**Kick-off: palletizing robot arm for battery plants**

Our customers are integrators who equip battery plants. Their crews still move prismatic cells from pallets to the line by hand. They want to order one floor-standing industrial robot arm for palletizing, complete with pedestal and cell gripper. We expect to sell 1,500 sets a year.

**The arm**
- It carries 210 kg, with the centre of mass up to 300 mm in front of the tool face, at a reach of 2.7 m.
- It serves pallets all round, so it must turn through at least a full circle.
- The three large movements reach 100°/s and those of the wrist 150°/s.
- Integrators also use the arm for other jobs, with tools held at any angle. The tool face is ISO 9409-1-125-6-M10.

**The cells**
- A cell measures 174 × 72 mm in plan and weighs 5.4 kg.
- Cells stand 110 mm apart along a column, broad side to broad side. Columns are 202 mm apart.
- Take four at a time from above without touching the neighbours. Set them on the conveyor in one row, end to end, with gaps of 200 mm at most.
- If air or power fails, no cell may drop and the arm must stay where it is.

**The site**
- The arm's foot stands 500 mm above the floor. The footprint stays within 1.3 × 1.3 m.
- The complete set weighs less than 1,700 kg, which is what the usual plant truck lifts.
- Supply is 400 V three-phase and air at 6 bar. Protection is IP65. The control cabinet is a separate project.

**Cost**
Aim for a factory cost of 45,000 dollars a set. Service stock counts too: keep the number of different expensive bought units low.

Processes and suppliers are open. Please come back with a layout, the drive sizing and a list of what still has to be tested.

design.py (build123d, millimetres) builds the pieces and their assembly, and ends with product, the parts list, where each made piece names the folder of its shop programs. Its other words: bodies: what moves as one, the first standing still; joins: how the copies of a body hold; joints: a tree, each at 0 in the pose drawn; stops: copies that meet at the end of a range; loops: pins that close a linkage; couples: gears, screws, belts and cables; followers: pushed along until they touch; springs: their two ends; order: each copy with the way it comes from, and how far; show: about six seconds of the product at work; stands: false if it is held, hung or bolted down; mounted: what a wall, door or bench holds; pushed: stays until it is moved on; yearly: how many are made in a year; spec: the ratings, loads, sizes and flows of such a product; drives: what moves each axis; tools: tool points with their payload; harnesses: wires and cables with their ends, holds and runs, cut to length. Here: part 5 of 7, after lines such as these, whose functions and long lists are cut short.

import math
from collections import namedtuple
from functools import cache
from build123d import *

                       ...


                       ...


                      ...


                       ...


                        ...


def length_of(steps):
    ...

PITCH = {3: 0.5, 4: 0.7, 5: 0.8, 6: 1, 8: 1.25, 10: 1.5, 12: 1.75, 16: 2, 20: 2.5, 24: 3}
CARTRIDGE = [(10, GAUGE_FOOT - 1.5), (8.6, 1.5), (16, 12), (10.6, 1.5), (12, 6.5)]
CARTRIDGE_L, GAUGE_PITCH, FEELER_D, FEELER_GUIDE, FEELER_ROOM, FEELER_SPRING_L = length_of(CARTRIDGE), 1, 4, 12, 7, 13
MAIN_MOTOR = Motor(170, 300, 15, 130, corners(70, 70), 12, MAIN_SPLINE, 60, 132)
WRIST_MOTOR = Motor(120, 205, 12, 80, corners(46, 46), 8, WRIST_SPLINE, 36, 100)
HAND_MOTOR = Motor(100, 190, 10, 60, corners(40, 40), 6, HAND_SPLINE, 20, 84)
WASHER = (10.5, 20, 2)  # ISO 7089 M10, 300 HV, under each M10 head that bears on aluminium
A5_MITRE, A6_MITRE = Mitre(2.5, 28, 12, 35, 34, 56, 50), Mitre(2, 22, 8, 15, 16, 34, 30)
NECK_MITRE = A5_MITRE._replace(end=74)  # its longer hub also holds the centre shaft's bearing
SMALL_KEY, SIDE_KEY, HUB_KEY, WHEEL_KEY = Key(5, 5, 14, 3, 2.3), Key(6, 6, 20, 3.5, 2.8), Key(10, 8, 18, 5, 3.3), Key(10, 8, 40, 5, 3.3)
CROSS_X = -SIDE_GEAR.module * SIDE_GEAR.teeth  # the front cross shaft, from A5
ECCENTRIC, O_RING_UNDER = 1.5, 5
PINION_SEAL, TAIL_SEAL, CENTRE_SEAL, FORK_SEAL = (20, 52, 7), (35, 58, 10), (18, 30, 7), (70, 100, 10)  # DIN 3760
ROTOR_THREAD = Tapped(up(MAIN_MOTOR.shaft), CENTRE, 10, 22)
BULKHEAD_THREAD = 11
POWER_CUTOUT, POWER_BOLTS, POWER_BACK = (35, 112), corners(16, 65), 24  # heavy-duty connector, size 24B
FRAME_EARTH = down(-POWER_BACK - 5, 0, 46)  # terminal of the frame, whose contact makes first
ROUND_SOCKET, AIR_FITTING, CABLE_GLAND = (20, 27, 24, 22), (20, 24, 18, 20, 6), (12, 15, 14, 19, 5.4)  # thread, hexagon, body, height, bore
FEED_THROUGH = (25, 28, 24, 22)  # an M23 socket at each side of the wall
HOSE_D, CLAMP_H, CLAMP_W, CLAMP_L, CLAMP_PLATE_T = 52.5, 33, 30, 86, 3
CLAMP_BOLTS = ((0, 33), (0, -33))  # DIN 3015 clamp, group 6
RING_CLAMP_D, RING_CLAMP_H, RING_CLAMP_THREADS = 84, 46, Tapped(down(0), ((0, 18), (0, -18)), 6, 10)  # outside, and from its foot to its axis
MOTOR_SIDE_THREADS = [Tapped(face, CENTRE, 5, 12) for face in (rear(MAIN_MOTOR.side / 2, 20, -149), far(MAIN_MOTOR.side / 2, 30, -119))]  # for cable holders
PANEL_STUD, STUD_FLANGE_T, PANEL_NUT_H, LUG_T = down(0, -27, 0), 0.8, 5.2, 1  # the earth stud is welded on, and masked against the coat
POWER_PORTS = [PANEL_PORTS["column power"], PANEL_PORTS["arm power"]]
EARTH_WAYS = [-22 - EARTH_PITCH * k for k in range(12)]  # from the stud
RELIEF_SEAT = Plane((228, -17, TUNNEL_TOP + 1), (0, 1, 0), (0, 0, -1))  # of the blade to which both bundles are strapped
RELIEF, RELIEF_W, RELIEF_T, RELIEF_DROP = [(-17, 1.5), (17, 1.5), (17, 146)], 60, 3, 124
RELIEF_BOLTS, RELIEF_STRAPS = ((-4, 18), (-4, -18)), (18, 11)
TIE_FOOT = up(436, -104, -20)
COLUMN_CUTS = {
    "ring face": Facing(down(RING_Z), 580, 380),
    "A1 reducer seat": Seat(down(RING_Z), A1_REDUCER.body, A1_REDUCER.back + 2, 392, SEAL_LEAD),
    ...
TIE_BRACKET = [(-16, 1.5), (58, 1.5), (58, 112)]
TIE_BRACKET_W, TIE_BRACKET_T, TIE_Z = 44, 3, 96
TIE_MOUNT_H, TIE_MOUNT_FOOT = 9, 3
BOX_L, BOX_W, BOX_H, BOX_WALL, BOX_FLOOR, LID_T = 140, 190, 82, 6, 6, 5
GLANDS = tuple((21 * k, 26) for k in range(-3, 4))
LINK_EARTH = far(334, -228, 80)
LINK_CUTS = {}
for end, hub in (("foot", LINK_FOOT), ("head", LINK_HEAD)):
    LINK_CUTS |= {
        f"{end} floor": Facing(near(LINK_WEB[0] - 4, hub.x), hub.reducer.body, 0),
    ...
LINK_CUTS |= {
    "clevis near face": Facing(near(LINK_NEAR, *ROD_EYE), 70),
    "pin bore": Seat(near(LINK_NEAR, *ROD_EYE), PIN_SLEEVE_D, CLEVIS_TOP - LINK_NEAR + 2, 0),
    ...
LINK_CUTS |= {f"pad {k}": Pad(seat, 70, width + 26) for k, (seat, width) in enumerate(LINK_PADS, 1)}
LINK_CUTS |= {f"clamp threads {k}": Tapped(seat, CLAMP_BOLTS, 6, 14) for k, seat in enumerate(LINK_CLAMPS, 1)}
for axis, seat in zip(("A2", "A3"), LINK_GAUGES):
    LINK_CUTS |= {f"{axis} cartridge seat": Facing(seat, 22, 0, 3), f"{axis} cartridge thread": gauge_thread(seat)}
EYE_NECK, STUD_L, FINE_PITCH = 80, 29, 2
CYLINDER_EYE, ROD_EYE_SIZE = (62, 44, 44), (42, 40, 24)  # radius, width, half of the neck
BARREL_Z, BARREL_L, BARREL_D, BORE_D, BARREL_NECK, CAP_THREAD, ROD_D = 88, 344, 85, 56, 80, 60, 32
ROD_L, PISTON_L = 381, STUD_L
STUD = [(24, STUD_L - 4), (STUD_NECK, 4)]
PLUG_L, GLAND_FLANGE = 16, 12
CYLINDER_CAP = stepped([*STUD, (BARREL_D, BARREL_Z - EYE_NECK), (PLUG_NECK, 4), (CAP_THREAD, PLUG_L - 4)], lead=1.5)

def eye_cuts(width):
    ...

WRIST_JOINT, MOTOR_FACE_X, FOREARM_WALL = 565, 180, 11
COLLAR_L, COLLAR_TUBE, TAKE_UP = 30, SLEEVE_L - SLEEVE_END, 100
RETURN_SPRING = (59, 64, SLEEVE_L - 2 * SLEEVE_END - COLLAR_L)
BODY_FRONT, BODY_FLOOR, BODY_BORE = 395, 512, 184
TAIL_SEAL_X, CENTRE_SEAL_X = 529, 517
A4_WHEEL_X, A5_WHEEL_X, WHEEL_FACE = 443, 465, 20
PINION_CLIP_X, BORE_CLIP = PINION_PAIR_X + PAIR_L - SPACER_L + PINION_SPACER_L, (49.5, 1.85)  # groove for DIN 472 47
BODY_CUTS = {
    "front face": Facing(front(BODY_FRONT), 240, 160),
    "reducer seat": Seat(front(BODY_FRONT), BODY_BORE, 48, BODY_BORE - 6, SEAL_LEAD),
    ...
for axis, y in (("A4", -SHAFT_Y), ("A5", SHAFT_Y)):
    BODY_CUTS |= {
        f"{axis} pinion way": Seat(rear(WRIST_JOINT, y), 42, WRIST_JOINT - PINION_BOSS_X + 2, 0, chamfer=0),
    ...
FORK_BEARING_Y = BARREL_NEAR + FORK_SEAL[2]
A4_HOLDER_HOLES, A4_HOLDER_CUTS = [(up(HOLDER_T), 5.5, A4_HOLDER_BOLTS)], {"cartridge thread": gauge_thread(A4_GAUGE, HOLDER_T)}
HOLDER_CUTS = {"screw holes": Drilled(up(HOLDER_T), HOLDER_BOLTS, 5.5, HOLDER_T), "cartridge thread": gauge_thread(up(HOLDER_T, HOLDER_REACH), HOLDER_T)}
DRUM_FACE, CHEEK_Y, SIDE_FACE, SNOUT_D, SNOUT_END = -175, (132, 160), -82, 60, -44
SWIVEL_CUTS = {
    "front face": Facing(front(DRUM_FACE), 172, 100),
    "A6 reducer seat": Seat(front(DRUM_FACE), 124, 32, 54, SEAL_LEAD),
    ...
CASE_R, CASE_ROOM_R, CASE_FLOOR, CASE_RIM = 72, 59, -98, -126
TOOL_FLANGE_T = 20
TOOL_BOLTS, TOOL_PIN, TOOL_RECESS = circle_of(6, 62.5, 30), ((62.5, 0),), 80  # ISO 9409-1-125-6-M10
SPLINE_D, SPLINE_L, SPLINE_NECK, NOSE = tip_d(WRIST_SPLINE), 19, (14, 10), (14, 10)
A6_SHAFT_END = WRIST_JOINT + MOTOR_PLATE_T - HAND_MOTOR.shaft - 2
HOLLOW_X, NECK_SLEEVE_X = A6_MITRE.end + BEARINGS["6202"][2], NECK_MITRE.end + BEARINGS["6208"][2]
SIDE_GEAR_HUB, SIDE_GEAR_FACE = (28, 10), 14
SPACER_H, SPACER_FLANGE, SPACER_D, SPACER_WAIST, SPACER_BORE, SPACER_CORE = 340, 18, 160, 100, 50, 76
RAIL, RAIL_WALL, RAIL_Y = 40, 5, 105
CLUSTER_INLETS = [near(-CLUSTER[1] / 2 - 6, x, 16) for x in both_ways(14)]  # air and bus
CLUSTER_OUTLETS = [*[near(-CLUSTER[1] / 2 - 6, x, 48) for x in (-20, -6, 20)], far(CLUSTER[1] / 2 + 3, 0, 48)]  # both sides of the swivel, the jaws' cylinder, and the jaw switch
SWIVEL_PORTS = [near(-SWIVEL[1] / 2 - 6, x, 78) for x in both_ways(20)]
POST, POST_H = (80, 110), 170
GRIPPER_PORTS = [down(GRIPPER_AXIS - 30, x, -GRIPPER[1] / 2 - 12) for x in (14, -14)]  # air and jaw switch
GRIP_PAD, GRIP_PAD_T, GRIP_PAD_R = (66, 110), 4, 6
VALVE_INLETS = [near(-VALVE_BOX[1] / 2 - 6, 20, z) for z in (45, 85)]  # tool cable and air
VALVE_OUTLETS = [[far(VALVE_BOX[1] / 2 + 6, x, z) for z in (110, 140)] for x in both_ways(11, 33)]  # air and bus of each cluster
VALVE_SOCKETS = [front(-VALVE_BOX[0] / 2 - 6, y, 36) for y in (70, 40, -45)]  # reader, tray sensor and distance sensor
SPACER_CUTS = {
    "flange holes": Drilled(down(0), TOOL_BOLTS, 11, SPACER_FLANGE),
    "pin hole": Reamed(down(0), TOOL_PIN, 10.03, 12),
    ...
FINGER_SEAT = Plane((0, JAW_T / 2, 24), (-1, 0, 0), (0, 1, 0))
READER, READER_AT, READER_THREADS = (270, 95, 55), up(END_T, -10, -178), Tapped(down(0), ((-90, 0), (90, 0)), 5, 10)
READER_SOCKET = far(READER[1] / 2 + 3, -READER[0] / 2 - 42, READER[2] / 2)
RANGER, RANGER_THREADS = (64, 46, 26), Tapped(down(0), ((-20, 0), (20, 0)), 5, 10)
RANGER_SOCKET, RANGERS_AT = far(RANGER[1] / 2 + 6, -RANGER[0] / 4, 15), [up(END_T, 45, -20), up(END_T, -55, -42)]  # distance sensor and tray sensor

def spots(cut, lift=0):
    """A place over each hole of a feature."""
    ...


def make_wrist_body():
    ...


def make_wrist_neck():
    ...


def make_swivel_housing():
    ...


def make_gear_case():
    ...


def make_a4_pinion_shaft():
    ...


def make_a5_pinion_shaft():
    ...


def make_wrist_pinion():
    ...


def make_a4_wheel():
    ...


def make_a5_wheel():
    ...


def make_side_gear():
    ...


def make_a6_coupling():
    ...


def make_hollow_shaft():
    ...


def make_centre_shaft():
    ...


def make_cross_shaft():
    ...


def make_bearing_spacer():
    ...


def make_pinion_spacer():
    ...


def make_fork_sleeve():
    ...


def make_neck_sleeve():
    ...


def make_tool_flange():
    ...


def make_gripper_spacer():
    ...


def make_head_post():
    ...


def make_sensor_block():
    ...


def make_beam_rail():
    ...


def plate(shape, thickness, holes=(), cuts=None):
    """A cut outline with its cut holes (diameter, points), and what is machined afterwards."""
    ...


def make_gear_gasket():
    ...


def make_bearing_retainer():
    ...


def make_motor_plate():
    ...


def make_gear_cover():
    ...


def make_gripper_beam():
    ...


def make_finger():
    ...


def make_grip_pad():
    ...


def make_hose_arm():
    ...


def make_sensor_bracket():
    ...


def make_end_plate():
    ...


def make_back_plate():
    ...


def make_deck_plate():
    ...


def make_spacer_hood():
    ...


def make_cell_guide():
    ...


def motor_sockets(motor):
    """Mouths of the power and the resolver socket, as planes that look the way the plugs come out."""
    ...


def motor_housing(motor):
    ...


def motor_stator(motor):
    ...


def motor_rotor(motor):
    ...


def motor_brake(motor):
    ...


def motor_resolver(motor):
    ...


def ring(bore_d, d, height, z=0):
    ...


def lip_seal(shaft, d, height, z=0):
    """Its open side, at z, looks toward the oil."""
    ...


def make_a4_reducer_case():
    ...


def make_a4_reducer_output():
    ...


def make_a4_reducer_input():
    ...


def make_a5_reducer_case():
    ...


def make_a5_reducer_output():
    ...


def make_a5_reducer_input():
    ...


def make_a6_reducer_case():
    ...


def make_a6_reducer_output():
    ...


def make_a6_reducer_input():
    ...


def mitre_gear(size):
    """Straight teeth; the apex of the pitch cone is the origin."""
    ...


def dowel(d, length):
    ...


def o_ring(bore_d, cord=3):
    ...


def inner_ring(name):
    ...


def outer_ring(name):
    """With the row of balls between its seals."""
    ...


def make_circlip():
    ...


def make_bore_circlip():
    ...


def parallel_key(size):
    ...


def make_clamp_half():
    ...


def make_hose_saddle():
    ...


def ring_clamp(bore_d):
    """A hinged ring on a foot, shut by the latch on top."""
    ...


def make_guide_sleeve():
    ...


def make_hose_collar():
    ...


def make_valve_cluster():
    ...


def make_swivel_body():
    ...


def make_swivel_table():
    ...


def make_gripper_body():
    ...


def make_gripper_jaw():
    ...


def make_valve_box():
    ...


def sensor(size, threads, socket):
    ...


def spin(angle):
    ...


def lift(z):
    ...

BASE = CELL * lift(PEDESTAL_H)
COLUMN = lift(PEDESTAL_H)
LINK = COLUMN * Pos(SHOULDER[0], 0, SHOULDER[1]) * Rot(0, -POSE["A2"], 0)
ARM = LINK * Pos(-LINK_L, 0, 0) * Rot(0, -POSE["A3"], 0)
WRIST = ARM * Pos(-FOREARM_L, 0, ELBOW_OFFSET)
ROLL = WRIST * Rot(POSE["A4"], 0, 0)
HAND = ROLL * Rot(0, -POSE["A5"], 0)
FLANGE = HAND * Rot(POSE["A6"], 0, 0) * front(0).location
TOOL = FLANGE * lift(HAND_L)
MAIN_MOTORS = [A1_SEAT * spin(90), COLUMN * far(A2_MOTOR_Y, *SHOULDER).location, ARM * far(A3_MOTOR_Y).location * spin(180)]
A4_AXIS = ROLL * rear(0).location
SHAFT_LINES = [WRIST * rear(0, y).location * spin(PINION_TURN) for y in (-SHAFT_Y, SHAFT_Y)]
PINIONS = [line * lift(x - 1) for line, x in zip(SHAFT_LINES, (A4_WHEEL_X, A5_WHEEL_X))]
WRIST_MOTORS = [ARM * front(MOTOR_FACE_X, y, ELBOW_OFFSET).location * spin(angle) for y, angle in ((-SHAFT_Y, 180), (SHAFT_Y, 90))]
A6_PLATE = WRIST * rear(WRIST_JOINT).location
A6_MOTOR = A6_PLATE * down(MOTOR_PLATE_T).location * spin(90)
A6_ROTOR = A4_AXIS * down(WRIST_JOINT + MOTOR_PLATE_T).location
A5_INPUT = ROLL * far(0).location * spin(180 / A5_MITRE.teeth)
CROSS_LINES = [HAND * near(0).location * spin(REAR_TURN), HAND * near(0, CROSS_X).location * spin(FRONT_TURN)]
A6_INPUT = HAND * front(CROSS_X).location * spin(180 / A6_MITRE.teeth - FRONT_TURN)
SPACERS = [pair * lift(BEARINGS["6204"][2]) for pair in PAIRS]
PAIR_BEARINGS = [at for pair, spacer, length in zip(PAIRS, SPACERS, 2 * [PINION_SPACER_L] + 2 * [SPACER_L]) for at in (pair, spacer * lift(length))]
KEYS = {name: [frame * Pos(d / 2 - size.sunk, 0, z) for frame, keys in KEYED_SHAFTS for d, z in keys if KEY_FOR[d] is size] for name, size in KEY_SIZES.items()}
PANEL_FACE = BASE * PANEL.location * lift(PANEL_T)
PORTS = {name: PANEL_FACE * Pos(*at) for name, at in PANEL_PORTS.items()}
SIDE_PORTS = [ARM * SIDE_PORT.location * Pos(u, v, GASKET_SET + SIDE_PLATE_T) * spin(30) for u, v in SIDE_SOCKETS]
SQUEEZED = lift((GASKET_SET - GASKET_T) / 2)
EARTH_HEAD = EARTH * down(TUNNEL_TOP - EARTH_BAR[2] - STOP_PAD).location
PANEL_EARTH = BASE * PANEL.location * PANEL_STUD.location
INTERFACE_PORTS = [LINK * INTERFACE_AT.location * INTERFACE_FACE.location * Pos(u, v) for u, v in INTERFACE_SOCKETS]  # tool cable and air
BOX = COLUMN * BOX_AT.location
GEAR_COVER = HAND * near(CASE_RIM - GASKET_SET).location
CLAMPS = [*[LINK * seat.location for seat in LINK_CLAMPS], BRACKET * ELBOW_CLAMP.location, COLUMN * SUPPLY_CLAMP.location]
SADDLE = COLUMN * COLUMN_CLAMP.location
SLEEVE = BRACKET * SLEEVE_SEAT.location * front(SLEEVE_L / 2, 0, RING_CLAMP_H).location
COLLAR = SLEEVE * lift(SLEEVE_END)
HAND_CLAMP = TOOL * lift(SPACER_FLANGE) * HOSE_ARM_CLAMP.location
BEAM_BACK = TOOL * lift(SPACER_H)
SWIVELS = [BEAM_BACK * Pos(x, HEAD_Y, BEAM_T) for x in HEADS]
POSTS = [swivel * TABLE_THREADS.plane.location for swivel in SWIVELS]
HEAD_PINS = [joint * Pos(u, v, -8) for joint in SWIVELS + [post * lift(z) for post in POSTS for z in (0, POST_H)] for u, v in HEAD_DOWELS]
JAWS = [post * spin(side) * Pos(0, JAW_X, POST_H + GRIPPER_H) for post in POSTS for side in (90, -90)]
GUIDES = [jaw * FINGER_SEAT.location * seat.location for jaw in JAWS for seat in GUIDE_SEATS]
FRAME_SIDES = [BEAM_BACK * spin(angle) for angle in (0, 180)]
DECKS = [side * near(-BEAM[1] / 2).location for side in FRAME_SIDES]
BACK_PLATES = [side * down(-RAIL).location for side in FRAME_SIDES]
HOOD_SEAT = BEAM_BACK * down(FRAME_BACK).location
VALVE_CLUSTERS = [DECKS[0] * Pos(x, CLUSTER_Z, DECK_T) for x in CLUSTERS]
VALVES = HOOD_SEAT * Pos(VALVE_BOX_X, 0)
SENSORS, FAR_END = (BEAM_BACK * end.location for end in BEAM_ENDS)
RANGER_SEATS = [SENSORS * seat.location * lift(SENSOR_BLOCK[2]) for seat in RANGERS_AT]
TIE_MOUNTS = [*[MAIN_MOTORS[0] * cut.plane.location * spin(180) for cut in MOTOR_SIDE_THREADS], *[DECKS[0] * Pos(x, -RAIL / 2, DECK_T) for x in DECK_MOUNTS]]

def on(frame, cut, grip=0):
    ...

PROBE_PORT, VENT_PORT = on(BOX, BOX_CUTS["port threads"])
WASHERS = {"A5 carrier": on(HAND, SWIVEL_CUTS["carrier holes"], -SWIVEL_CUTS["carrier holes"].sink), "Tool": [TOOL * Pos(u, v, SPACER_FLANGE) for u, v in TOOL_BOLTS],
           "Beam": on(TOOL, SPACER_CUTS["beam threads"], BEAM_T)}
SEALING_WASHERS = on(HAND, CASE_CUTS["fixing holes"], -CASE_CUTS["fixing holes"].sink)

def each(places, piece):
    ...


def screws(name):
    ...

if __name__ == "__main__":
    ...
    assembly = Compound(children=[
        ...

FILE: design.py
        SLEEVE * make_guide_sleeve(),  # Guide sleeve-1
        COLLAR * make_hose_collar(),  # Hose collar-1
        COLLAR * lift(COLLAR_L) * ring(*RETURN_SPRING),  # Return spring-1
        HAND_CLAMP * ring_clamp(HOSE_D),  # Hand clamp-1
        SADDLE * make_hose_saddle(),  # Hose saddle-1
        *each([clamp * side for clamp in CLAMPS for side in (lift(0), down(2 * CLAMP_H).location)], make_clamp_half()),  # Clamp half
        *each([clamp * lift(2 * CLAMP_H) for clamp in CLAMPS], plate(RectangleRounded(CLAMP_W, CLAMP_L, 5), CLAMP_PLATE_T, [(7, CLAMP_BOLTS)])),  # Clamp plate

        WRIST * make_wrist_body(),  # Wrist body-1
        *each(on(WRIST, BODY_CUTS["dowel holes"], -10), dowel(8, 20)),  # Wrist dowel
        A6_PLATE * make_motor_plate(),  # Motor plate-1
        A6_MOTOR * motor_housing(HAND_MOTOR),  # A6 motor-1
        A6_MOTOR * motor_stator(HAND_MOTOR),  # A6 stator-1
        A6_MOTOR * motor_brake(HAND_MOTOR),  # A6 brake-1
        A6_MOTOR * motor_resolver(HAND_MOTOR),  # A6 resolver-1
        A6_ROTOR * motor_rotor(HAND_MOTOR),  # A6 rotor-1
        A4_AXIS * lift(A6_SHAFT_END - SPLINE_L - SPLINE_NECK[1] + 0.1) * make_a6_coupling(),  # A6 coupling-1
        PINIONS[0] * make_a4_pinion_shaft(),  # A4 pinion shaft-1
        PINIONS[1] * make_a5_pinion_shaft(),  # A5 pinion shaft-1
        *each(PINIONS, make_wrist_pinion()),  # Wrist pinion
        A4_AXIS * lift(A4_WHEEL_X) * make_a4_wheel(),  # A4 wheel-1
        A4_AXIS * lift(A5_WHEEL_X) * make_a5_wheel(),  # A5 wheel-1
        *each(PAIR_BEARINGS, inner_ring("6204")),  # Gear bearing inner
        *each(PAIR_BEARINGS, outer_ring("6204")),  # Gear bearing outer
        *each(SPACERS[:2], make_pinion_spacer()),  # Pinion spacer
        *each(SPACERS[2:], make_bearing_spacer()),  # Bearing spacer
        *each([line * lift(PINION_CLIP_X) for line in SHAFT_LINES], make_bore_circlip()),  # Bore circlip
        *each([line * lift(WRIST_JOINT - PINION_SEAL[2]) for line in SHAFT_LINES], lip_seal(*PINION_SEAL)),  # Pinion seal
        A4_AXIS * lift(TAIL_SEAL_X) * lip_seal(*TAIL_SEAL),  # Tail seal-1
        A4_AXIS * lift(CENTRE_SEAL_X) * lip_seal(*CENTRE_SEAL),  # Centre seal-1
        ROLL * near(FORK_BEARING_Y).location * lip_seal(*FORK_SEAL),  # Fork seal-1
        HAND * front(DRUM_FACE + 5).location * o_ring(SWIVEL_CUTS["A6 reducer seat"].d - O_RING_UNDER),  # A6 O-ring-1
        HAND * near(SIDE_FACE + 1.75, CROSS_X).location * o_ring(SNOUT_D),  # Snout O-ring-1
        *each(SEALING_WASHERS, ring(8.2, 14, 1)),  # Sealing washer
        *each(KEYS["Key"], parallel_key(SMALL_KEY)),  # Key
        *each(KEYS["Side gear key"], parallel_key(SIDE_KEY)),  # Side gear key
        *each(KEYS["Hub key"], parallel_key(HUB_KEY)),  # Hub key
        *each(KEYS["Wheel key"], parallel_key(WHEEL_KEY)),  # Wheel key
        WRIST * rear(0).location * make_a4_reducer_case(),  # A4 reducer case-1
        A4_AXIS * make_a4_reducer_output(),  # A4 reducer output-1
        A4_AXIS * make_a4_reducer_input(),  # A4 reducer input-1
        ROLL * make_wrist_neck(),  # Wrist neck-1
        A4_AXIS * lift(NECK_SLEEVE_X) * make_neck_sleeve(),  # Neck sleeve-1
        A4_AXIS * lift(HOLLOW_X) * make_hollow_shaft(),  # Hollow shaft-1
        A4_AXIS * lift(A6_MITRE.start) * make_centre_shaft(),  # Centre shaft-1
        A4_AXIS * lift(NECK_MITRE.end) * inner_ring("6208"),  # Neck bearing inner-1
        A4_AXIS * lift(NECK_MITRE.end) * outer_ring("6208"),  # Neck bearing outer-1
        A4_AXIS * lift(BODY_FLOOR) * inner_ring("6007"),  # Tail bearing inner-1
        A4_AXIS * lift(BODY_FLOOR) * outer_ring("6007"),  # Tail bearing outer-1
        A4_AXIS * lift(A6_MITRE.end) * inner_ring("6202"),  # Centre bearing inner-1
        A4_AXIS * lift(A6_MITRE.end) * outer_ring("6202"),  # Centre bearing outer-1
        A4_AXIS * mitre_gear(NECK_MITRE),  # Neck mitre gear-1
        A5_INPUT * mitre_gear(A5_MITRE),  # A5 mitre gear-1
        *each([A4_AXIS, *CROSS_LINES, A6_INPUT], mitre_gear(A6_MITRE)),  # A6 mitre gear
        ROLL * far(0).location * make_a5_reducer_case(),  # A5 reducer case-1
        HAND * far(0).location * make_a5_reducer_output(),  # A5 reducer output-1
        A5_INPUT * make_a5_reducer_input(),  # A5 reducer input-1
        ROLL * far(FORK_BEARING_Y).location * inner_ring("61914"),  # Fork bearing inner-1
        ROLL * far(FORK_BEARING_Y).location * outer_ring("61914"),  # Fork bearing outer-1
        HAND * make_swivel_housing(),  # Swivel housing-1
        *each(on(HAND, SWIVEL_CUTS["dowel holes"], -40), dowel(10, 40)),  # A5 dowel
        *each(WASHERS["A5 carrier"], ring(*WASHER)),  # A5 carrier washer
        HAND * make_gear_case(),  # Gear case-1
        HAND * near(SNOUT_END).location * make_fork_sleeve(),  # Fork sleeve-1
        HAND * near(CASE_RIM).location * SQUEEZED * make_gear_gasket(),  # Gear gasket-1
        GEAR_COVER * make_gear_cover(),  # Gear cover-1
        *each([line * lift(A6_MITRE.start) for line in CROSS_LINES], make_cross_shaft()),  # Cross shaft
        *each([line * lift(-CASE_FLOOR) for line in CROSS_LINES], make_side_gear()),  # Side gear
        *each([line * lift(SIDE_GEAR_HUB[1] + SIDE_GEAR_FACE - CASE_FLOOR) for line in CROSS_LINES], make_circlip()),  # Circlip
        *each([HAND * near(CASE_FLOOR, x).location for x in (0, CROSS_X)], make_bearing_retainer()),  # Bearing retainer
        HAND * front(0).location * make_a6_reducer_case(),  # A6 reducer case-1
        FLANGE * make_a6_reducer_output(),  # A6 reducer output-1
        A6_INPUT * make_a6_reducer_input(),  # A6 reducer input-1
        TOOL * lift(-TOOL_FLANGE_T) * make_tool_flange(),  # Tool flange-1

        TOOL * make_gripper_spacer(),  # Gripper spacer-1
        *each([TOOL * Pos(*TOOL_PIN[0], -10), *on(TOOL, SPACER_CUTS["dowel holes"], -10)], dowel(10, 20)),  # Tool dowel
        *each(WASHERS["Tool"], ring(*WASHER)),  # Tool washer
        *each(WASHERS["Beam"], ring(*WASHER)),  # Beam washer
        TOOL * lift(SPACER_FLANGE) * make_hose_arm(),  # Hose arm-1
        BEAM_BACK * make_gripper_beam(),  # Gripper beam-1
        *each([side * Pos(0, -RAIL_Y, -RAIL / 2) for side in FRAME_SIDES], make_beam_rail()),  # Beam rail
        *each(DECKS, make_deck_plate()),  # Deck plate
        *each(BACK_PLATES, make_back_plate()),  # Back plate
        HOOD_SEAT * make_spacer_hood(),  # Spacer hood-1
        FAR_END * make_end_plate(),  # End plate-1
        *each(SWIVELS, make_swivel_body()),  # Head swivel
        *each(SWIVELS, make_swivel_table()),  # Head table
        *each(HEAD_PINS, dowel(6, 16)),  # Head dowel
        *each(POSTS, make_head_post()),  # Head post
        *each([post * lift(POST_H) for post in POSTS], make_gripper_body()),  # Gripper body
        *each(JAWS, make_gripper_jaw()),  # Gripper jaw
        *each([jaw * FINGER_SEAT.location for jaw in JAWS], make_finger()),  # Finger
        *each([jaw * FINGER_SEAT.location * lift(-GRIP_PAD_T) for jaw in JAWS], make_grip_pad()),  # Grip pad
        *each(GUIDES, make_cell_guide()),  # Cell guide
        *each(VALVE_CLUSTERS, make_valve_cluster()),  # Valve cluster
        VALVES * make_valve_box(),  # Valve box-1
        SENSORS * make_sensor_bracket(),  # Sensor bracket-1
        SENSORS * READER_AT.location * sensor(READER, READER_THREADS, READER_SOCKET),  # Code reader-1
        *each([SENSORS * seat.location for seat in RANGERS_AT], make_sensor_block()),  # Sensor block
        RANGER_SEATS[0] * sensor(RANGER, RANGER_THREADS, RANGER_SOCKET),  # Distance sensor-1
        RANGER_SEATS[1] * sensor(RANGER, RANGER_THREADS, RANGER_SOCKET),  # Tray sensor-1

        *screws("A1 case screw"),  # A1 case screw
        *screws("A1 carrier screw"),  # A1 carrier screw
        *screws("A1 motor screw"),  # A1 motor screw
        *screws("A2 case screw"),  # A2 case screw
        *screws("A2 carrier screw"),  # A2 carrier screw
        *screws("A2 motor screw"),  # A2 motor screw
        *screws("A3 case screw"),  # A3 case screw
        *screws("A3 carrier screw"),  # A3 carrier screw
        *screws("A3 motor screw"),  # A3 motor screw
        *screws("Wrist motor screw"),  # Wrist motor screw
        *screws("Wrist screw"),  # Wrist screw
        *screws("Motor plate screw"),  # Motor plate screw
        *screws("A6 motor screw"),  # A6 motor screw
        *screws("Neck screw"),  # Neck screw
        *screws("A4 keeper screw"),  # A4 keeper screw
        *screws("A5 case screw"),  # A5 case screw
        *screws("A5 carrier screw"),  # A5 carrier screw
        *screws("A6 case screw"),  # A6 case screw
        *screws("Flange screw"),  # Flange screw
        *screws("Gear case screw"),  # Gear case screw
        *screws("Retainer screw"),  # Retainer screw
        *screws("Gear cover screw"),  # Gear cover screw
        *screws("Retaining screw"),  # Retaining screw
        *screws("Base cover screw"),  # Base cover screw
        *screws("Panel screw"),  # Panel screw
        *screws("Socket screw"),  # Socket screw
        *screws("Tie bracket screw"),  # Tie bracket screw
        *screws("Strain relief screw"),  # Strain relief screw
        *screws("Interface screw"),  # Interface screw
        *screws("Holder screw"),  # Holder screw
        *screws("Box screw"),  # Box screw
        *screws("Board screw"),  # Board screw
        *screws("Lid screw"),  # Lid screw
        *screws("Link cover screw"),  # Link cover screw
        *screws("Socket plate screw"),  # Socket plate screw
        *screws("Earth screw"),  # Earth screw
        *screws("Hose bracket screw"),  # Hose bracket screw
        *screws("Clamp screw"),  # Clamp screw
        *screws("Saddle screw"),  # Saddle screw
        *screws("Sleeve clamp screw"),  # Sleeve clamp screw
        *screws("Hand clamp screw"),  # Hand clamp screw
        *screws("Tie mount screw"),  # Tie mount screw
        *screws("Tool screw"),  # Tool screw
        *screws("Beam screw"),  # Beam screw
        *screws("Rail screw"),  # Rail screw
        *screws("Hose arm screw"),  # Hose arm screw
        *screws("Swivel screw"),  # Swivel screw
        *screws("Gripper screw"),  # Gripper screw
        *screws("Finger screw"),  # Finger screw
        *screws("Guide screw"),  # Guide screw
        *screws("Cluster screw"),  # Cluster screw
        *screws("Deck screw"),  # Deck screw
        *screws("Back plate screw"),  # Back plate screw
        *screws("Hood screw"),  # Hood screw
        *screws("End plate screw"),  # End plate screw
        *screws("Valve box screw"),  # Valve box screw
        *screws("Sensor bracket screw"),  # Sensor bracket screw
        *screws("Sensor screw"),  # Sensor screw
        *screws("Sensor block screw"),  # Sensor block screw
    ])


# ================================================================ wiring
def point(frame, x=0, y=0, z=0):
    return [round(v, 4) for v in (frame * Pos(x, y, z)).position]


def way(frame, x=0, y=0, z=1):
    return [round(v, 8) for v in (frame * Pos(x, y, z)).position - frame.position]


def copies(name, first, last):
    return [f"{name}-{k}" for k in range(first, last + 1)]


def led(frame, *points):
    return [point(frame, *p) for p in points]


def plug(copy, kind, mouth, **more):
    return {"on": copy, "by": kind, "at": point(mouth), "out": way(mouth), **more}


def socket_back(wall, copy, kind, port, depth=BULKHEAD_THREAD, **more):
    return plug(wall, kind, port * down(-depth).location, drawn=copy, **more)


def lug(copy, d, face):
    return {"on": copy, "by": f"ring M{d}", "at": point(face), "out": way(face, 1, 0, 0), "row": way(face)}


def earth_ways(first, last):
    pins = {str(k): point(EARTH_HEAD, 0, -y) for k, y in enumerate(EARTH_WAYS[first - 1:last], 1)}
    return plug("Earth bar-1", "ferrule", EARTH_HEAD * Pos(0, -(EARTH_WAYS[first - 1] + EARTH_WAYS[last - 1]) / 2), pins=pins)


def clamped(k):
    return {"by": f"Clamp half-{2 * k - 1}", "at": point(CLAMPS[k - 1], 0, 0, CLAMP_H), "along": way(CLAMPS[k - 1], 1, 0, 0)}


def tied(k, d):
    return passing(TIE_MOUNTS[k - 1], (0, 0, TIE_MOUNT_H + d / 2), (1, 0, 0), tie=f"Tie mount-{k}")


def strapped(side, d):
    return passing(BASE * RELIEF_SEAT.location, (RELIEF[1][0] + side * (RELIEF_T + d) / 2, -RELIEF_STRAPS[0], RELIEF_DROP), (0, 1, 0), tie="Strain relief-1", after="Cable bushing-1")


def passing(frame, at, along, **more):
    return {"at": point(frame, *at), "along": way(frame, *along), **more}

# The cabinet holds the six drivers, the brake outputs and the stop circuit, which cuts the drives and drops the brakes.
# Motors: 3 x 400 V from their drivers through X30A (A1, A2) and X30B (A3 to A6); 18 A for A1 to A3, 7.5 A for A4 and A5, 4.4 A for A6.
# At the axes' full speed they turn at 4170, 4330, 4500, 3530, 3730 and 3690 rpm, where their windings give 393 V at most; above 3000 rpm the drivers weaken the field.
# Earth: the stud carries the base and the earth bar. On the bar lie the six motors' earth cores, both screens, and the leads to both socket frames,
# the panel and the link arm; column and forearm are earthed by their motors.
# Through A1 the motor cables run as loose fine-stranded cores, without their jackets, in two sleeves of tinned copper braid that carry their screens on.
# The sleeves are strapped in the base with A1 at 0, and take the turn as twist. The column's sweeps up into the axis in one bend;
# the arm's, which holds the air hose, first makes a half loop on the base's cover.
# Water that runs down the hollow of A1 leaves through the cover's holes, so the sockets are sealed at their backs too.
# Brakes: 24 V 1 A each, on a pair in the motor's cable.
# Resolvers and winding sensors: to J1 to J6 of the converter board, which takes 24 V 0.4 A and its bus through X31.
# Gripper: 24 V 2 A and its bus through X41, and air at 6 bar, to the interface on the link arm; from there the dress pack, which is
# changed as a whole, leads to the valve box. That feeds reader and sensors, and gives air, 24 V and a data line to each head's valve cluster,
# which works the swivel and the jaws and reads the jaw switch.
CONDUIT = "conduit 40"
COLUMN_SWEEP = led(BASE, (130, -18, 66), (35, -20, 112), (-18, -20, 215))
ARM_SWEEP = led(BASE, (120, 60, 45), (10, 140, 35), (-100, 100, 45), (-110, 10, 85), (-30, -5, 150), (8, 0, 230))
COLUMN_TIE = COLUMN * TIE_FOOT.location * Pos(TIE_BRACKET[1][0] + 14, 0, TIE_Z)
GLAND_PLUGS = ("J1", "J2", "J7", "J3", "J4", "J5", "J6")
DATA_NETS, PROBE_NETS = ("+24V", "BUS_A", "GND", "BUS_B"), ("+15V", "PROBE_A", "GND", "PROBE_B")
M12_COLOURS, M8_PINS = ("brown", "white", "blue", "black"), (1, 3, 4)  # IEC 60947-5-2
MOTORS = {1: ("Main motor-1", MAIN_MOTOR, MAIN_MOTORS[0], 18), 2: ("Main motor-2", MAIN_MOTOR, MAIN_MOTORS[1], 18), 3: ("Main motor-3", MAIN_MOTOR, MAIN_MOTORS[2], 18),
          4: ("Wrist motor-1", WRIST_MOTOR, WRIST_MOTORS[0], 7.5), 5: ("Wrist motor-2", WRIST_MOTOR, WRIST_MOTORS[1], 7.5), 6: ("A6 motor-1", HAND_MOTOR, A6_MOTOR, 4.4)}
MOTOR_CORES = {1: 4, 2: 4, 3: 4, 4: 1.5, 5: 1.5, 6: 1.5}  # mm2, as an M23 contact takes them; in PTFE, 4 mm2 bear 30 A alone and 18 A in the full conduit
CORE_COLOURS = ("brown", "black", "green-yellow", "red", "white", "grey")


def resolver_nets(axis):
    return "EXC_P", "EXC_N", f"COS{axis}", "MID", f"SIN{axis}", "MID", f"TEMP{axis}", "GND"


def motor_plugs(*axes):
    return {f"{name}{axis}": plug(MOTORS[axis][0], kind, MOTORS[axis][2] * mouth.location, keyed="numbered sleeves")
            for axis in axes for name, kind, mouth in zip(("XM", "XP"), ("M23 6", "M23 12"), motor_sockets(MOTORS[axis][1]))}


def board_plugs(*refs):
    return {ref: {"board": "Converter board-1", "ref": ref, "out": way(BOX, -1, 0, 0), "fitted_in_place": True, "keyed": "each lies in line with its gland"} for ref in refs}


def glands(*refs):
    return {f"gland {ref}": passing(BOX, (-BOX_L / 2 - 2, y, z), (1, 0, 0), by=f"Cable gland-{k}") for k, (ref, (y, z)) in enumerate(zip(GLAND_PLUGS, GLANDS), 1) if ref in refs}


def cable(kind, start, end, nets, colours, amps, first=1):
    return {"kind": kind, "from": start, "to": end, "cores": [[net, str(first + k), str(k + 1), colour, load] for k, (net, colour, load) in enumerate(zip(nets, colours, amps))]}


def motor_nets(axis):
    return f"U{axis}", f"V{axis}", "PE", f"BRAKE{axis}+", f"BRAKE{axis}-", f"W{axis}"


def motor_amps(axis):
    return MOTORS[axis][3], MOTORS[axis][3], 0, 1, 1, MOTORS[axis][3]


def motor_cable(axis, start, end, first=1):
    return cable(f"6x{MOTOR_CORES[axis]} screened PTFE robot cable 600 V", start, end, motor_nets(axis), CORE_COLOURS, motor_amps(axis), first)


def motor_cables(*axes):
    return [motor_cable(axis, "jackets", f"XM{axis}", 6 * k + 1) for k, axis in enumerate(axes)]


def loose_cores(socket, *axes):
    """From where the jackets end: earth cores and the screen's tail to the earth bar, the others to the socket."""
    cores = [(net, f"{MOTOR_CORES[axis]} mm2 PTFE flex 600 V {colour}", amps) for axis in axes for net, colour, amps in zip(motor_nets(axis), CORE_COLOURS, motor_amps(axis))]
    wires, taken = [], {socket: 0, "earth bar": 0}
    for k, (net, size, amps) in enumerate([*cores, ("PE", "4 mm2 PTFE flex black", 0)], 1):
        end = "earth bar" if net == "PE" else socket
        taken[end] += 1
        wires.append([net, f"{end}.{taken[end]}", f"jackets.{k}", size, amps])
    return wires


def resolver_cable(axis, start, end):
    return cable("8x0.14 screened robot cable", start, end, resolver_nets(axis), ("white", "brown", "green", "yellow", "grey", "pink", "blue", "red"), [0.03] * 8)


def bus_cable(kind, start, end, amps, prefix=""):
    return cable(kind, start, end, [prefix + net for net in DATA_NETS], M12_COLOURS, (amps, 0.05, amps, 0.05))


def air_hose(d, start, end):
    return {"kind": "white PU hose", "d": d, "from": start, "to": end}


COLUMN_HARNESS = {
    "name": "Column", "after": "Board screw-5",
    "ends": {"X30A": socket_back("Connector panel-1", "Power socket-1", "heavy-duty 24", PORTS["column power"], POWER_BACK, amps=40, keyed="coding pins", fitted_in_place=True),
             "X31": socket_back("Connector panel-1", "Round socket-1", "M23 9", PORTS["data"], fitted_in_place=True),
             "earth bar": earth_ways(10, 12), "jackets": passing(COLUMN_TIE, (0, 0, -14), (0, 0, 1), by="strip", body="column"),
             **motor_plugs(1, 2), **board_plugs("J1", "J2", "J7")},
    "holds": {"foot": strapped(-1, 16),
              "tie": passing(COLUMN_TIE, (0, 0, 0), (0, 0, 1), tie="Tie bracket-1"),
              "A1 branch": tied(1, 12), "box branch": passing(COLUMN, (275, -85, 610), (0, 0.3, 1)), **glands("J1", "J2", "J7")},
    "runs": [{"via": ["X30A", 250, "foot"], "cover": "braid"}, ["X31", 275, "foot"], {"via": ["earth bar", 250, "foot"], "cover": "ties"},
             {"via": ["foot", 620, *COLUMN_SWEEP, point(COLUMN, -18, -18, 400), "jackets"], "cover": "grey braid"}, ["jackets", 14, "tie"],
             ["tie", 210, point(COLUMN, -15, -60, 620), "XM1"],
             ["tie", 500, *led(COLUMN, (-85, -35, 605), (-140, -75, 540), (-180, -115, 485)), "XM2"],
             ["A1 branch", 470, *led(COLUMN, (0, -115, 565), (-110, -130, 505), (-190, -165, 500)), "XP2"],
             ["tie", 230, point(COLUMN, 5, -75, 585), "A1 branch"], ["A1 branch", 230, point(COLUMN, 15, -122, 632), "XP1"],
             {"via": ["A1 branch", 175, point(COLUMN, 230, -108, 570), "box branch"], "cover": "ties"},
             *[run for ref in ("J1", "J2", "J7") for run in (["box branch", 125, f"gland {ref}"], [f"gland {ref}", 57, ref])]],
    "wires": loose_cores("X30A", 1, 2),
    "cables": [*motor_cables(1, 2), resolver_cable(1, "J1", "XP1"), resolver_cable(2, "J2", "XP2"),
               bus_cable("4x0.14 screened robot cable", "X31", "J7", 0.4) | {"d": CABLE_GLAND[4]}]}

ARM_HARNESS = {
    "name": "Arm", "after": "Clamp half-9",
    "ends": {"X30B": socket_back("Connector panel-1", "Power socket-2", "heavy-duty 24", PORTS["arm power"], POWER_BACK, amps=40, keyed="coding pins", fitted_in_place=True),
             "X41": socket_back("Connector panel-1", "Round socket-2", "M23 7", PORTS["tool"], fitted_in_place=True),
             "air in": plug("Air fitting-1", "fitting", PORTS["air"] * down(-BULKHEAD_THREAD).location),
             "link earth": lug("Earth screw-1", 6, LINK * LINK_EARTH.location * spin(180)),
             "XM6": plug("Feed-through-1", "M23 6", SIDE_PORTS[0] * lift(FEED_THROUGH[3])), "XP6": plug("Feed-through-2", "M23 12", SIDE_PORTS[1] * lift(FEED_THROUGH[3])),
             "X42": socket_back("Interface bracket-1", "Round socket-3", "M23 7", INTERFACE_PORTS[0], fitted_in_place=True),
             "air out": plug("Air fitting-2", "fitting", INTERFACE_PORTS[1] * down(-BULKHEAD_THREAD).location),
             "earth bar": earth_ways(1, 6), "jackets": passing(SADDLE, (-CLAMP_W / 2 - 3, 0, HOSE_D / 2), (1, 0, 0), by="strip", body="column"),
             **motor_plugs(3, 4, 5), **board_plugs("J3", "J4", "J5", "J6")},
    "holds": {"foot": strapped(1, 22), "column": passing(SADDLE, (0, 0, HOSE_D / 2), (1, 0, 0), by="Hose saddle-1", after="Hose saddle-1"),
              "link foot": clamped(1), "link head": clamped(2), "elbow": clamped(4),
              "side branch": passing(ARM, (-105, -170, 235), (-0.4, -0.15, -1)), "rear branch": passing(ARM, (255, -178, 110), (0.6, 0.1, -1)),
              "motor tie": tied(2, 14), "box branch": passing(COLUMN, (280, 0, 600), (0, 0, 1)), **glands("J3", "J4", "J5", "J6")},
    "runs": [{"via": ["X30B", 240, "foot"], "cover": "braid"}, ["X41", 255, "foot"], ["air in", 255, "foot"],
             {"via": ["earth bar", 250, "foot"], "cover": "ties"}, ["link foot", 200, "X42"], ["link foot", 185, "air out"],
             ["link foot", 200, *led(LINK, (-335, 365, 12), (-348, 358, 50), (-315, 346, 78)), "link earth"],
             {"via": ["foot", 1080, *ARM_SWEEP, *led(COLUMN, (14, -12, 350), (8, 25, 450)), "jackets"], "cover": "grey braid"}, ["jackets", 18, "column"],
             {"via": ["column", 870, *led(COLUMN, (-13, 270, 446), (-90, 375, 482), (-250, 385, 575), (-400, 372, 725)), "link foot"], "cover": CONDUIT},
             {"via": ["link foot", 472, "link head"], "cover": CONDUIT},
             {"via": ["link head", 1280, *led(ARM, (-30, 410, -150), (20, 490, 80), (90, 420, 275), (100, 200, 312)), "elbow"], "cover": CONDUIT},
             ["elbow", 305, point(ARM, 190, -125, 290), "XM4"], ["elbow", 330, point(ARM, 210, -130, 290), "XP4"],
             {"via": ["elbow", 345, point(ARM, 150, -150, 265), "rear branch"], "cover": "braid"}, ["rear branch", 200, "XM5"], ["rear branch", 210, "XP5"],
             {"via": ["elbow", 305, *led(ARM, (65, -120, 310), (-50, -152, 295)), "side branch"], "cover": "braid"},
             ["side branch", 155, "XM3"], ["side branch", 155, "XP3"],
             ["side branch", 340, *led(ARM, (-160, -225, 160), (-210, -275, 115)), "XM6"], ["side branch", 255, *led(ARM, (-150, -220, 150), (-180, -260, 105)), "XP6"],
             {"via": ["column", 230, *led(COLUMN, (20, 75, 480), (48, 20, 542)), "motor tie", 400, *led(COLUMN, (80, -106, 545), (225, -107, 525), (275, -60, 540)), "box branch"], "cover": "braid"},
             *[run for ref in ("J3", "J4", "J5", "J6") for run in (["box branch", 125, f"gland {ref}"], [f"gland {ref}", 57, ref])]],
    "wires": [["PE", "earth bar.6", "link earth.1", "6 mm2 flex green-yellow"], *loose_cores("X30B", 3, 4, 5, 6)],
    "cables": [*motor_cables(3, 4, 5, 6), *[resolver_cable(axis, f"J{axis}", f"XP{axis}") for axis in (3, 4, 5, 6)],
               bus_cable("4x0.5 screened robot cable", "X41", "X42", 2, "TOOL "), air_hose(10, "air in", "air out")]}

BONDS = {"frame B": 200, "panel": 150, "frame A": 200}  # cut lengths
BONDING = {
    "name": "Bonding", "after": "Clamp half-9",
    "ends": {"earth bar": earth_ways(7, 9), "panel": lug("Panel stud-1", 6, PANEL_EARTH * lift(STUD_FLANGE_T + PANEL_NUT_H) * spin(-90)),
             **{f"frame {name}": plug(f"Power socket-{k}", "ferrule", PANEL_FACE * Pos(*at) * FRAME_EARTH.location) for k, (name, at) in enumerate(zip("AB", POWER_PORTS), 1)}},
    "runs": [["earth bar", length, end] for end, length in BONDS.items()],
    "wires": [["PE", f"earth bar.{k}", f"{end}.1", "4 mm2 flex green-yellow"] for k, end in enumerate(BONDS, 1)]}

DRESS_PACK = {
    "name": "Dress pack", "after": "Clamp half-9",
    "ends": {"X42": plug("Round socket-3", "M23 7", INTERFACE_PORTS[0] * lift(ROUND_SOCKET[3])), "air in": plug("Air fitting-2", "fitting", INTERFACE_PORTS[1] * lift(AIR_FITTING[3])),
             "tool": plug("Valve box-1", "M12 4", VALVES * VALVE_INLETS[0].location, exit=way(TOOL, 1, 0, 0)),
             "air out": plug("Valve box-1", "fitting", VALVES * VALVE_INLETS[1].location, exit=way(TOOL, 1, 0, 0))},
    "holds": {"link head": clamped(3), **{name: passing(COLLAR, (0, 0, z), (0, 0, 1), by="Hose collar-1") for name, z in (("collar", COLLAR_L / 2), ("nose", COLLAR_TUBE - COLLAR_L / 2))},
              "hand": passing(HAND_CLAMP, (0, 0, RING_CLAMP_H), (1, 0, 0), by="Hand clamp-1")},
    "runs": [["X42", 210, "link head"], ["air in", 280, "link head"],
             {"via": ["link head", 1190, *led(ARM, (85, 390, -165), (150, 395, 24), (190, 340, 180), (195, 230, 300), (170, 100, 375), (110, 0, 408)), "collar"], "cover": CONDUIT},
             {"via": ["collar", COLLAR_TUBE - COLLAR_L, "nose"], "cover": CONDUIT},
             {"via": ["nose", 1840, *led(ARM, (-326, -70, 380), (-455, -120, 255), (-560, -185, 85), (-655, -250, -90), (-797, -315, -210), (-950, -330, -265),
                                         (-1118, -330, -210), (-1228, -305, -64), (-1318, -275, 118)), "hand"],
              "cover": CONDUIT},
             ["hand", 305, *led(TOOL, (-210, 25, 185), (-255, 105, 245)), "tool"], ["hand", 280, *led(TOOL, (-205, 20, 165), (-255, 95, 208)), "air out"]],
    "cables": [bus_cable("4x0.5 screened robot cable", "X42", "tool", 2, "TOOL "), air_hose(10, "air in", "air out")]}

PROBE_LEAD = {
    "name": "Probe", "after": "Board screw-5",
    "ends": {"X32": plug("Probe socket-1", "lead", PROBE_PORT * down(-BULKHEAD_THREAD).location), "J8": {"board": "Converter board-1", "ref": "J8"}},
    "runs": [["X32", 95, point(BOX, -5, -50, 50), "J8"]],
    "wires": [[net, f"X32.{pin}", f"J8.{pin}", f"AWG26 {colour}", 0.05] for pin, (net, colour) in enumerate(zip(PROBE_NETS, M12_COLOURS), 1)]}

# Both leads have a plug at each end, and go in and out with the wrist. They reach 75 out of the forearm's window, where they are plugged into the back of the socket plate.
A6_LEADS = {
    "name": "A6 leads", "after": "@wrist",
    "ends": {**{name: plug(f"Feed-through-{k}", kind, SIDE_PORTS[k - 1] * down(-FEED_THROUGH[3]).location) for k, (name, kind) in enumerate((("power", "M23 6"), ("signal", "M23 12")), 1)},
             **{name: end | {"after": "@A6 motor"} for name, end in motor_plugs(6).items()}},
    "runs": [["power", 230, *led(ARM, (-250, 20, 70), (-310, 15, 115)), "XM6"], ["signal", 260, *led(ARM, (-215, 20, 60), (-290, 20, 70)), "XP6"]],
    "cables": [motor_cable(6, "power", "XM6"), resolver_cable(6, "signal", "XP6")]}


def three_cores(start, end, signal, amps):
    return {"kind": "3x0.25 robot cable", "from": start, "to": end,
            "cores": [[net, str(pin), str(pin), M12_COLOURS[pin - 1], load] for net, pin, load in zip(("TOOL +24V", "TOOL GND", signal), M8_PINS, (amps, amps, 0.02))]}


# Cut lengths of air hose and lead: from the box to the two near clusters, from the box to the first tie, and from the second tie to the two far clusters
NEAR_FEEDS, FEEDS_TO_TIE, FEEDS_FROM_TIE = {1: (310, 280), 2: (120, 110)}, {3: (250, 250), 4: (230, 230)}, {3: (260, 330), 4: (500, 580)}
FEED_LINES = (("air", "fitting"), ("bus", "M8 3"))
VALVE_FEEDS = {
    "name": "Valve feeds", "after": "Cluster screw-8",
    "ends": {f"{line} {end} {k}": plug(copy, kind, frame * mouth.location, keyed="numbered sleeves") for k, cluster in enumerate(VALVE_CLUSTERS, 1)
             for end, copy, frame, mouths in (("out", "Valve box-1", VALVES, VALVE_OUTLETS[k - 1]), ("in", f"Valve cluster-{k}", cluster, CLUSTER_INLETS))
             for (line, kind), mouth in zip(FEED_LINES, mouths)},
    "holds": {"near tie": tied(3, 13), "far tie": tied(4, 13)},
    "runs": [*[[f"{line} out {k}", length, f"{line} in {k}"] for k, lengths in NEAR_FEEDS.items() for (line, _), length in zip(FEED_LINES, lengths)],
             *[[f"{line} out {k}", length, "near tie"] for k, lengths in FEEDS_TO_TIE.items() for (line, _), length in zip(FEED_LINES, lengths)],
             {"via": ["near tie", 402, "far tie"], "cover": "ties"},
             *[["far tie", length, point(VALVE_CLUSTERS[k - 1], -60, -back, 16), f"{line} in {k}"] for k, lengths in FEEDS_FROM_TIE.items()
               for (line, _), length, back in zip(FEED_LINES, lengths, (115, 145))]],
    "cables": [line for k in range(1, 5) for line in (air_hose(6, f"air out {k}", f"air in {k}"), three_cores(f"bus out {k}", f"bus in {k}", f"LINK{k}", 0.2))]}

HEAD_LINES = {1: (450, 480, 640, 360), 2: (540, 570, 690, 440), 3: (540, 510, 690, 440), 4: (460, 440, 640, 360)}  # cut lengths, in the order of the cluster's outlets


def head_lines(k):
    """From the head's valve cluster: two hoses to the swivel, one to the cylinder that opens the jaws, and the lead of the jaw switch."""
    cluster, gripper = VALVE_CLUSTERS[k - 1], POSTS[k - 1] * lift(POST_H)
    lines = [("turn", "fitting", f"Head swivel-{k}", SWIVELS[k - 1] * SWIVEL_PORTS[0].location), ("return", "fitting", f"Head swivel-{k}", SWIVELS[k - 1] * SWIVEL_PORTS[1].location),
             ("open", "fitting", f"Gripper body-{k}", gripper * GRIPPER_PORTS[0].location), ("switch", "M8 3", f"Gripper body-{k}", gripper * GRIPPER_PORTS[1].location)]
    ends, runs = {}, []
    for (name, kind, copy, port), outlet, length in zip(lines, CLUSTER_OUTLETS, HEAD_LINES[k]):
        x, (u, v, _) = outlet.origin.X, (cluster.inverse() * port).position
        over_valves = [(x, -112, 70), (x, -70, 94), ((2 * x + u) / 3, 30, 92)] * (kind == "fitting")
        to_port = (u, v, 30) if copy.startswith("Head swivel") else ((x + 2 * u) / 3, v - 150, 60)
        ends |= {f"{name} out": plug(f"Valve cluster-{k}", kind, cluster * outlet.location), name: plug(copy, kind, port)}
        runs.append([f"{name} out", length, *led(cluster, *over_valves, to_port), name])
    return {"name": f"Head {k}", "after": "Cluster screw-8", "ends": ends, "runs": runs,
            "cables": [*[air_hose(6, f"{name} out", name) for name, *_ in lines[:3]], three_cores("switch out", "switch", f"JAW{k}", 0.02)]}


SENSOR_LEADS = {
    "name": "Sensors", "after": "Cluster screw-8",
    "ends": {**{f"port {k}": plug("Valve box-1", "M12 4", VALVES * mouth.location, keyed="numbered sleeves") for k, mouth in enumerate(VALVE_SOCKETS, 1)},
             "reader": plug("Code reader-1", "lead", SENSORS * READER_AT.location * READER_SOCKET.location),
             "ranger": plug("Distance sensor-1", "lead", RANGER_SEATS[0] * RANGER_SOCKET.location), "tray": plug("Tray sensor-1", "lead", RANGER_SEATS[1] * RANGER_SOCKET.location)},
    "runs": [["port 1", 420, *led(BEAM_BACK, (-600, -100, -85), (-680, -175, -10)), "reader"], ["port 2", 360, *led(BEAM_BACK, (-620, -50, -90), (-710, -68, -55)), "tray"],
             ["port 3", 350, *led(BEAM_BACK, (-620, 40, -95), (-710, 30, -70)), "ranger"]],
    "cables": [bus_cable("grey 4x0.25 screened cable", f"port {k}", end, amps, f"{end.upper()} ") for k, (end, amps) in enumerate((("reader", 0.25), ("tray", 0.05), ("ranger", 0.05)), 1)]}

HARNESSES = [COLUMN_HARNESS, PROBE_LEAD, ARM_HARNESS, BONDING, DRESS_PACK, A6_LEADS, VALVE_FEEDS, *[head_lines(k) for k in range(1, 5)], SENSOR_LEADS]

# ================================================================ product
ORANGE, BLACK, CREAM, GREY = "#f4600c paint", "#1c1c1e paint", "#e4e0d0 paint", "#c4c4bc paint"
IRON, CAST_ALLOY, ALLOY, SHEET = "ductile iron", "aluminium A356", "aluminium 6061-T6", "mild steel S235"
SHAFT_STEEL, C45, PROFILE_ALLOY, RUBBER = "alloy steel 42CrMo4", "steel C45", "aluminium 6063-T6", "rubber NBR"
SHEET_ALLOY, ACETAL = "aluminium 5052-H32", "acetal (POM)"


def male(d, pitch, start, end):
    return {"male": True, "d": d, "pitch": pitch, "from": [0, 0, start], "to": [0, 0, end]}


def female(d, pitch, start, end):
    return male(d, pitch, start, end) | {"male": False}


def tapped(cut):
    return [{"male": False, "d": cut.d, "pitch": cut.pitch or PITCH[cut.d], "from": point(at), "to": point(at, 0, 0, -cut.depth)} for at in spots(cut)]


MADE = {
    (SHEET, CREAM): ["Floor flange", "Pedestal drum", "Top plate"],
    (IRON, BLACK): ["Base", "Rod gland"],
    (IRON, "steel"): ["Piston"],
    (IRON, ORANGE): ["Column", "Link arm", "Forearm", "Wrist body", "Wrist neck"],
    (CAST_ALLOY, ORANGE): ["Swivel housing", "Gear case", "Gear cover"],
    (CAST_ALLOY, BLACK): ["Converter box"],
    (CAST_ALLOY, "aluminium"): ["Gripper spacer"],
    (SHEET, BLACK): ["Connector panel", "Box lid", "Hose bracket", "Hose arm", "Stop finger"],
    (SHEET, ORANGE): ["Shoulder cover", "Elbow cover", "Pin plate", "Clevis plate", "Cartridge holder", "A4 cartridge holder"],
    (SHEET, "zinc steel"): ["Tie bracket", "Socket plate", "Retaining plate", "Bearing retainer", "Motor plate", "Strain relief", "Interface bracket", "Base cover"],
    (SHEET_ALLOY, "aluminium"): ["Sensor bracket"],
    (C45, BLACK): ["Cylinder eye", "Rod eye", "Manifold", "Barrel", "Cylinder cap"],
    (C45, "blackened steel"): ["Cable tube", "Bearing spacer", "Pinion spacer", "Neck sleeve", "Pin sleeve", "Gauge post"],
    ("bolt steel 23MnB4", "blackened steel"): ["Feeler pin"],
    (C45, ORANGE): ["Gauge cartridge"],
    (SHAFT_STEEL, "blackened steel"): ["Tool flange", "Stop pin"],
    (SHAFT_STEEL, "chrome"): ["Piston rod"],
    (SHAFT_STEEL, "steel"): ["Pivot pin", "Connecting shaft", "Coupling", "A6 coupling", "Hollow shaft", "Centre shaft", "Cross shaft",
                             "A4 pinion shaft", "A5 pinion shaft", "Fork sleeve"],
    (ALLOY, "aluminium"): ["Gripper beam", "Sensor block"],
    (ALLOY, "#5a5e60 paint"): ["Finger"],
    (PROFILE_ALLOY, "aluminium"): ["Beam rail", "Head post"],
    (RUBBER, "white rubber"): ["Grip pad"],
    (RUBBER, "black rubber"): ["Socket gasket", "Gear gasket"],
    ("foam", "black rubber"): ["Lid gasket"],
    ("FR4", "green"): ["Converter board"],
    (SHEET_ALLOY, GREY): ["Deck plate", "Back plate", "Spacer hood", "End plate"],
    (ACETAL, "white plastic"): ["Cell guide"]}
PIECES = {name: {"folder": name.lower().replace(" ", "_"), "material": material, "finish": finish} for (material, finish), names in MADE.items() for name in names}
for name, threads in {
    "Column": tapped(COLUMN_CUTS["cartridge thread"]),
    "Link arm": tapped(LINK_CUTS["A2 cartridge thread"]) + tapped(LINK_CUTS["A3 cartridge thread"]),
    "A4 cartridge holder": tapped(A4_HOLDER_CUTS["cartridge thread"]),
    "Cartridge holder": tapped(HOLDER_CUTS["cartridge thread"]),
    "Gauge cartridge": [male(CARTRIDGE[0][0], GAUGE_PITCH, 0, CARTRIDGE[0][1]), male(CARTRIDGE[4][0], GAUGE_PITCH, CARTRIDGE_L, length_of(CARTRIDGE[:4]))],
    "Cylinder eye": tapped(eye_cuts(CYLINDER_EYE[1])["stud thread"]),
    "Rod eye": tapped(eye_cuts(ROD_EYE_SIZE[1])["stud thread"]),
    "Cylinder cap": [male(24, FINE_PITCH, 0, STUD[0][1]), male(CAP_THREAD, FINE_PITCH, CYLINDER_CAP[-1][1], CYLINDER_CAP[-1][1] - PLUG_L + 4)],
    "Barrel": [female(CAP_THREAD, FINE_PITCH, 4, 13), female(CAP_THREAD, FINE_PITCH, BARREL_L - 4, BARREL_L - 13)],
    "Rod gland": [male(CAP_THREAD, FINE_PITCH, 0, PLUG_L - 4)],
    "Piston rod": [male(24, FINE_PITCH, 0, STUD[0][1]), male(24, FINE_PITCH, ROD_L + 2 * STUD_L, ROD_L + 2 * STUD_L - STUD[0][1])],
    "Piston": [female(24, FINE_PITCH, 0, PISTON_L - 4)],
}.items():
    PIECES[name]["threads"] = threads


def bought(what, finish, grams, material="steel", threads=None):
    return {"bought": what, "finish": finish, "material": material, "grams": grams} | ({"threads": threads} if threads else {})


for prefix, what, grams in (("Main", "AC servo motor 400 V 8.2 kW, 26 N m at 3000 rpm, 4500 rpm at most, with 24 V brake and resolver", (7000, 10500, 6200, 3000, 300)),
                            ("Wrist", "AC servo motor 400 V 3.8 kW, 12 N m at 3000 rpm, 4000 rpm at most, with 24 V brake and resolver", (3800, 3500, 2400, 1100, 200)),
                            ("A6", "AC servo motor 400 V 2.2 kW, 7 N m at 3000 rpm, 4000 rpm at most, with 24 V brake and resolver", (2200, 2100, 1400, 650, 150))):
    for part, finish, weight in zip(("motor", "stator", "rotor", "brake", "resolver"), (BLACK, "copper", "steel", "blackened steel", "brass"), grams):
        PIECES[f"{prefix} {part}"] = bought(what, finish, weight)
PIECES["Main rotor"]["threads"] = tapped(ROTOR_THREAD)
PIECES["Main motor"]["threads"] = [thread for cut in MOTOR_SIDE_THREADS for thread in tapped(cut)]

REDUCER_TORQUE = {"A1": 4900, "A2": 5500, "A3": 5400, "A4": 1200, "A5": 1300, "A6": 650}  # rated, N m
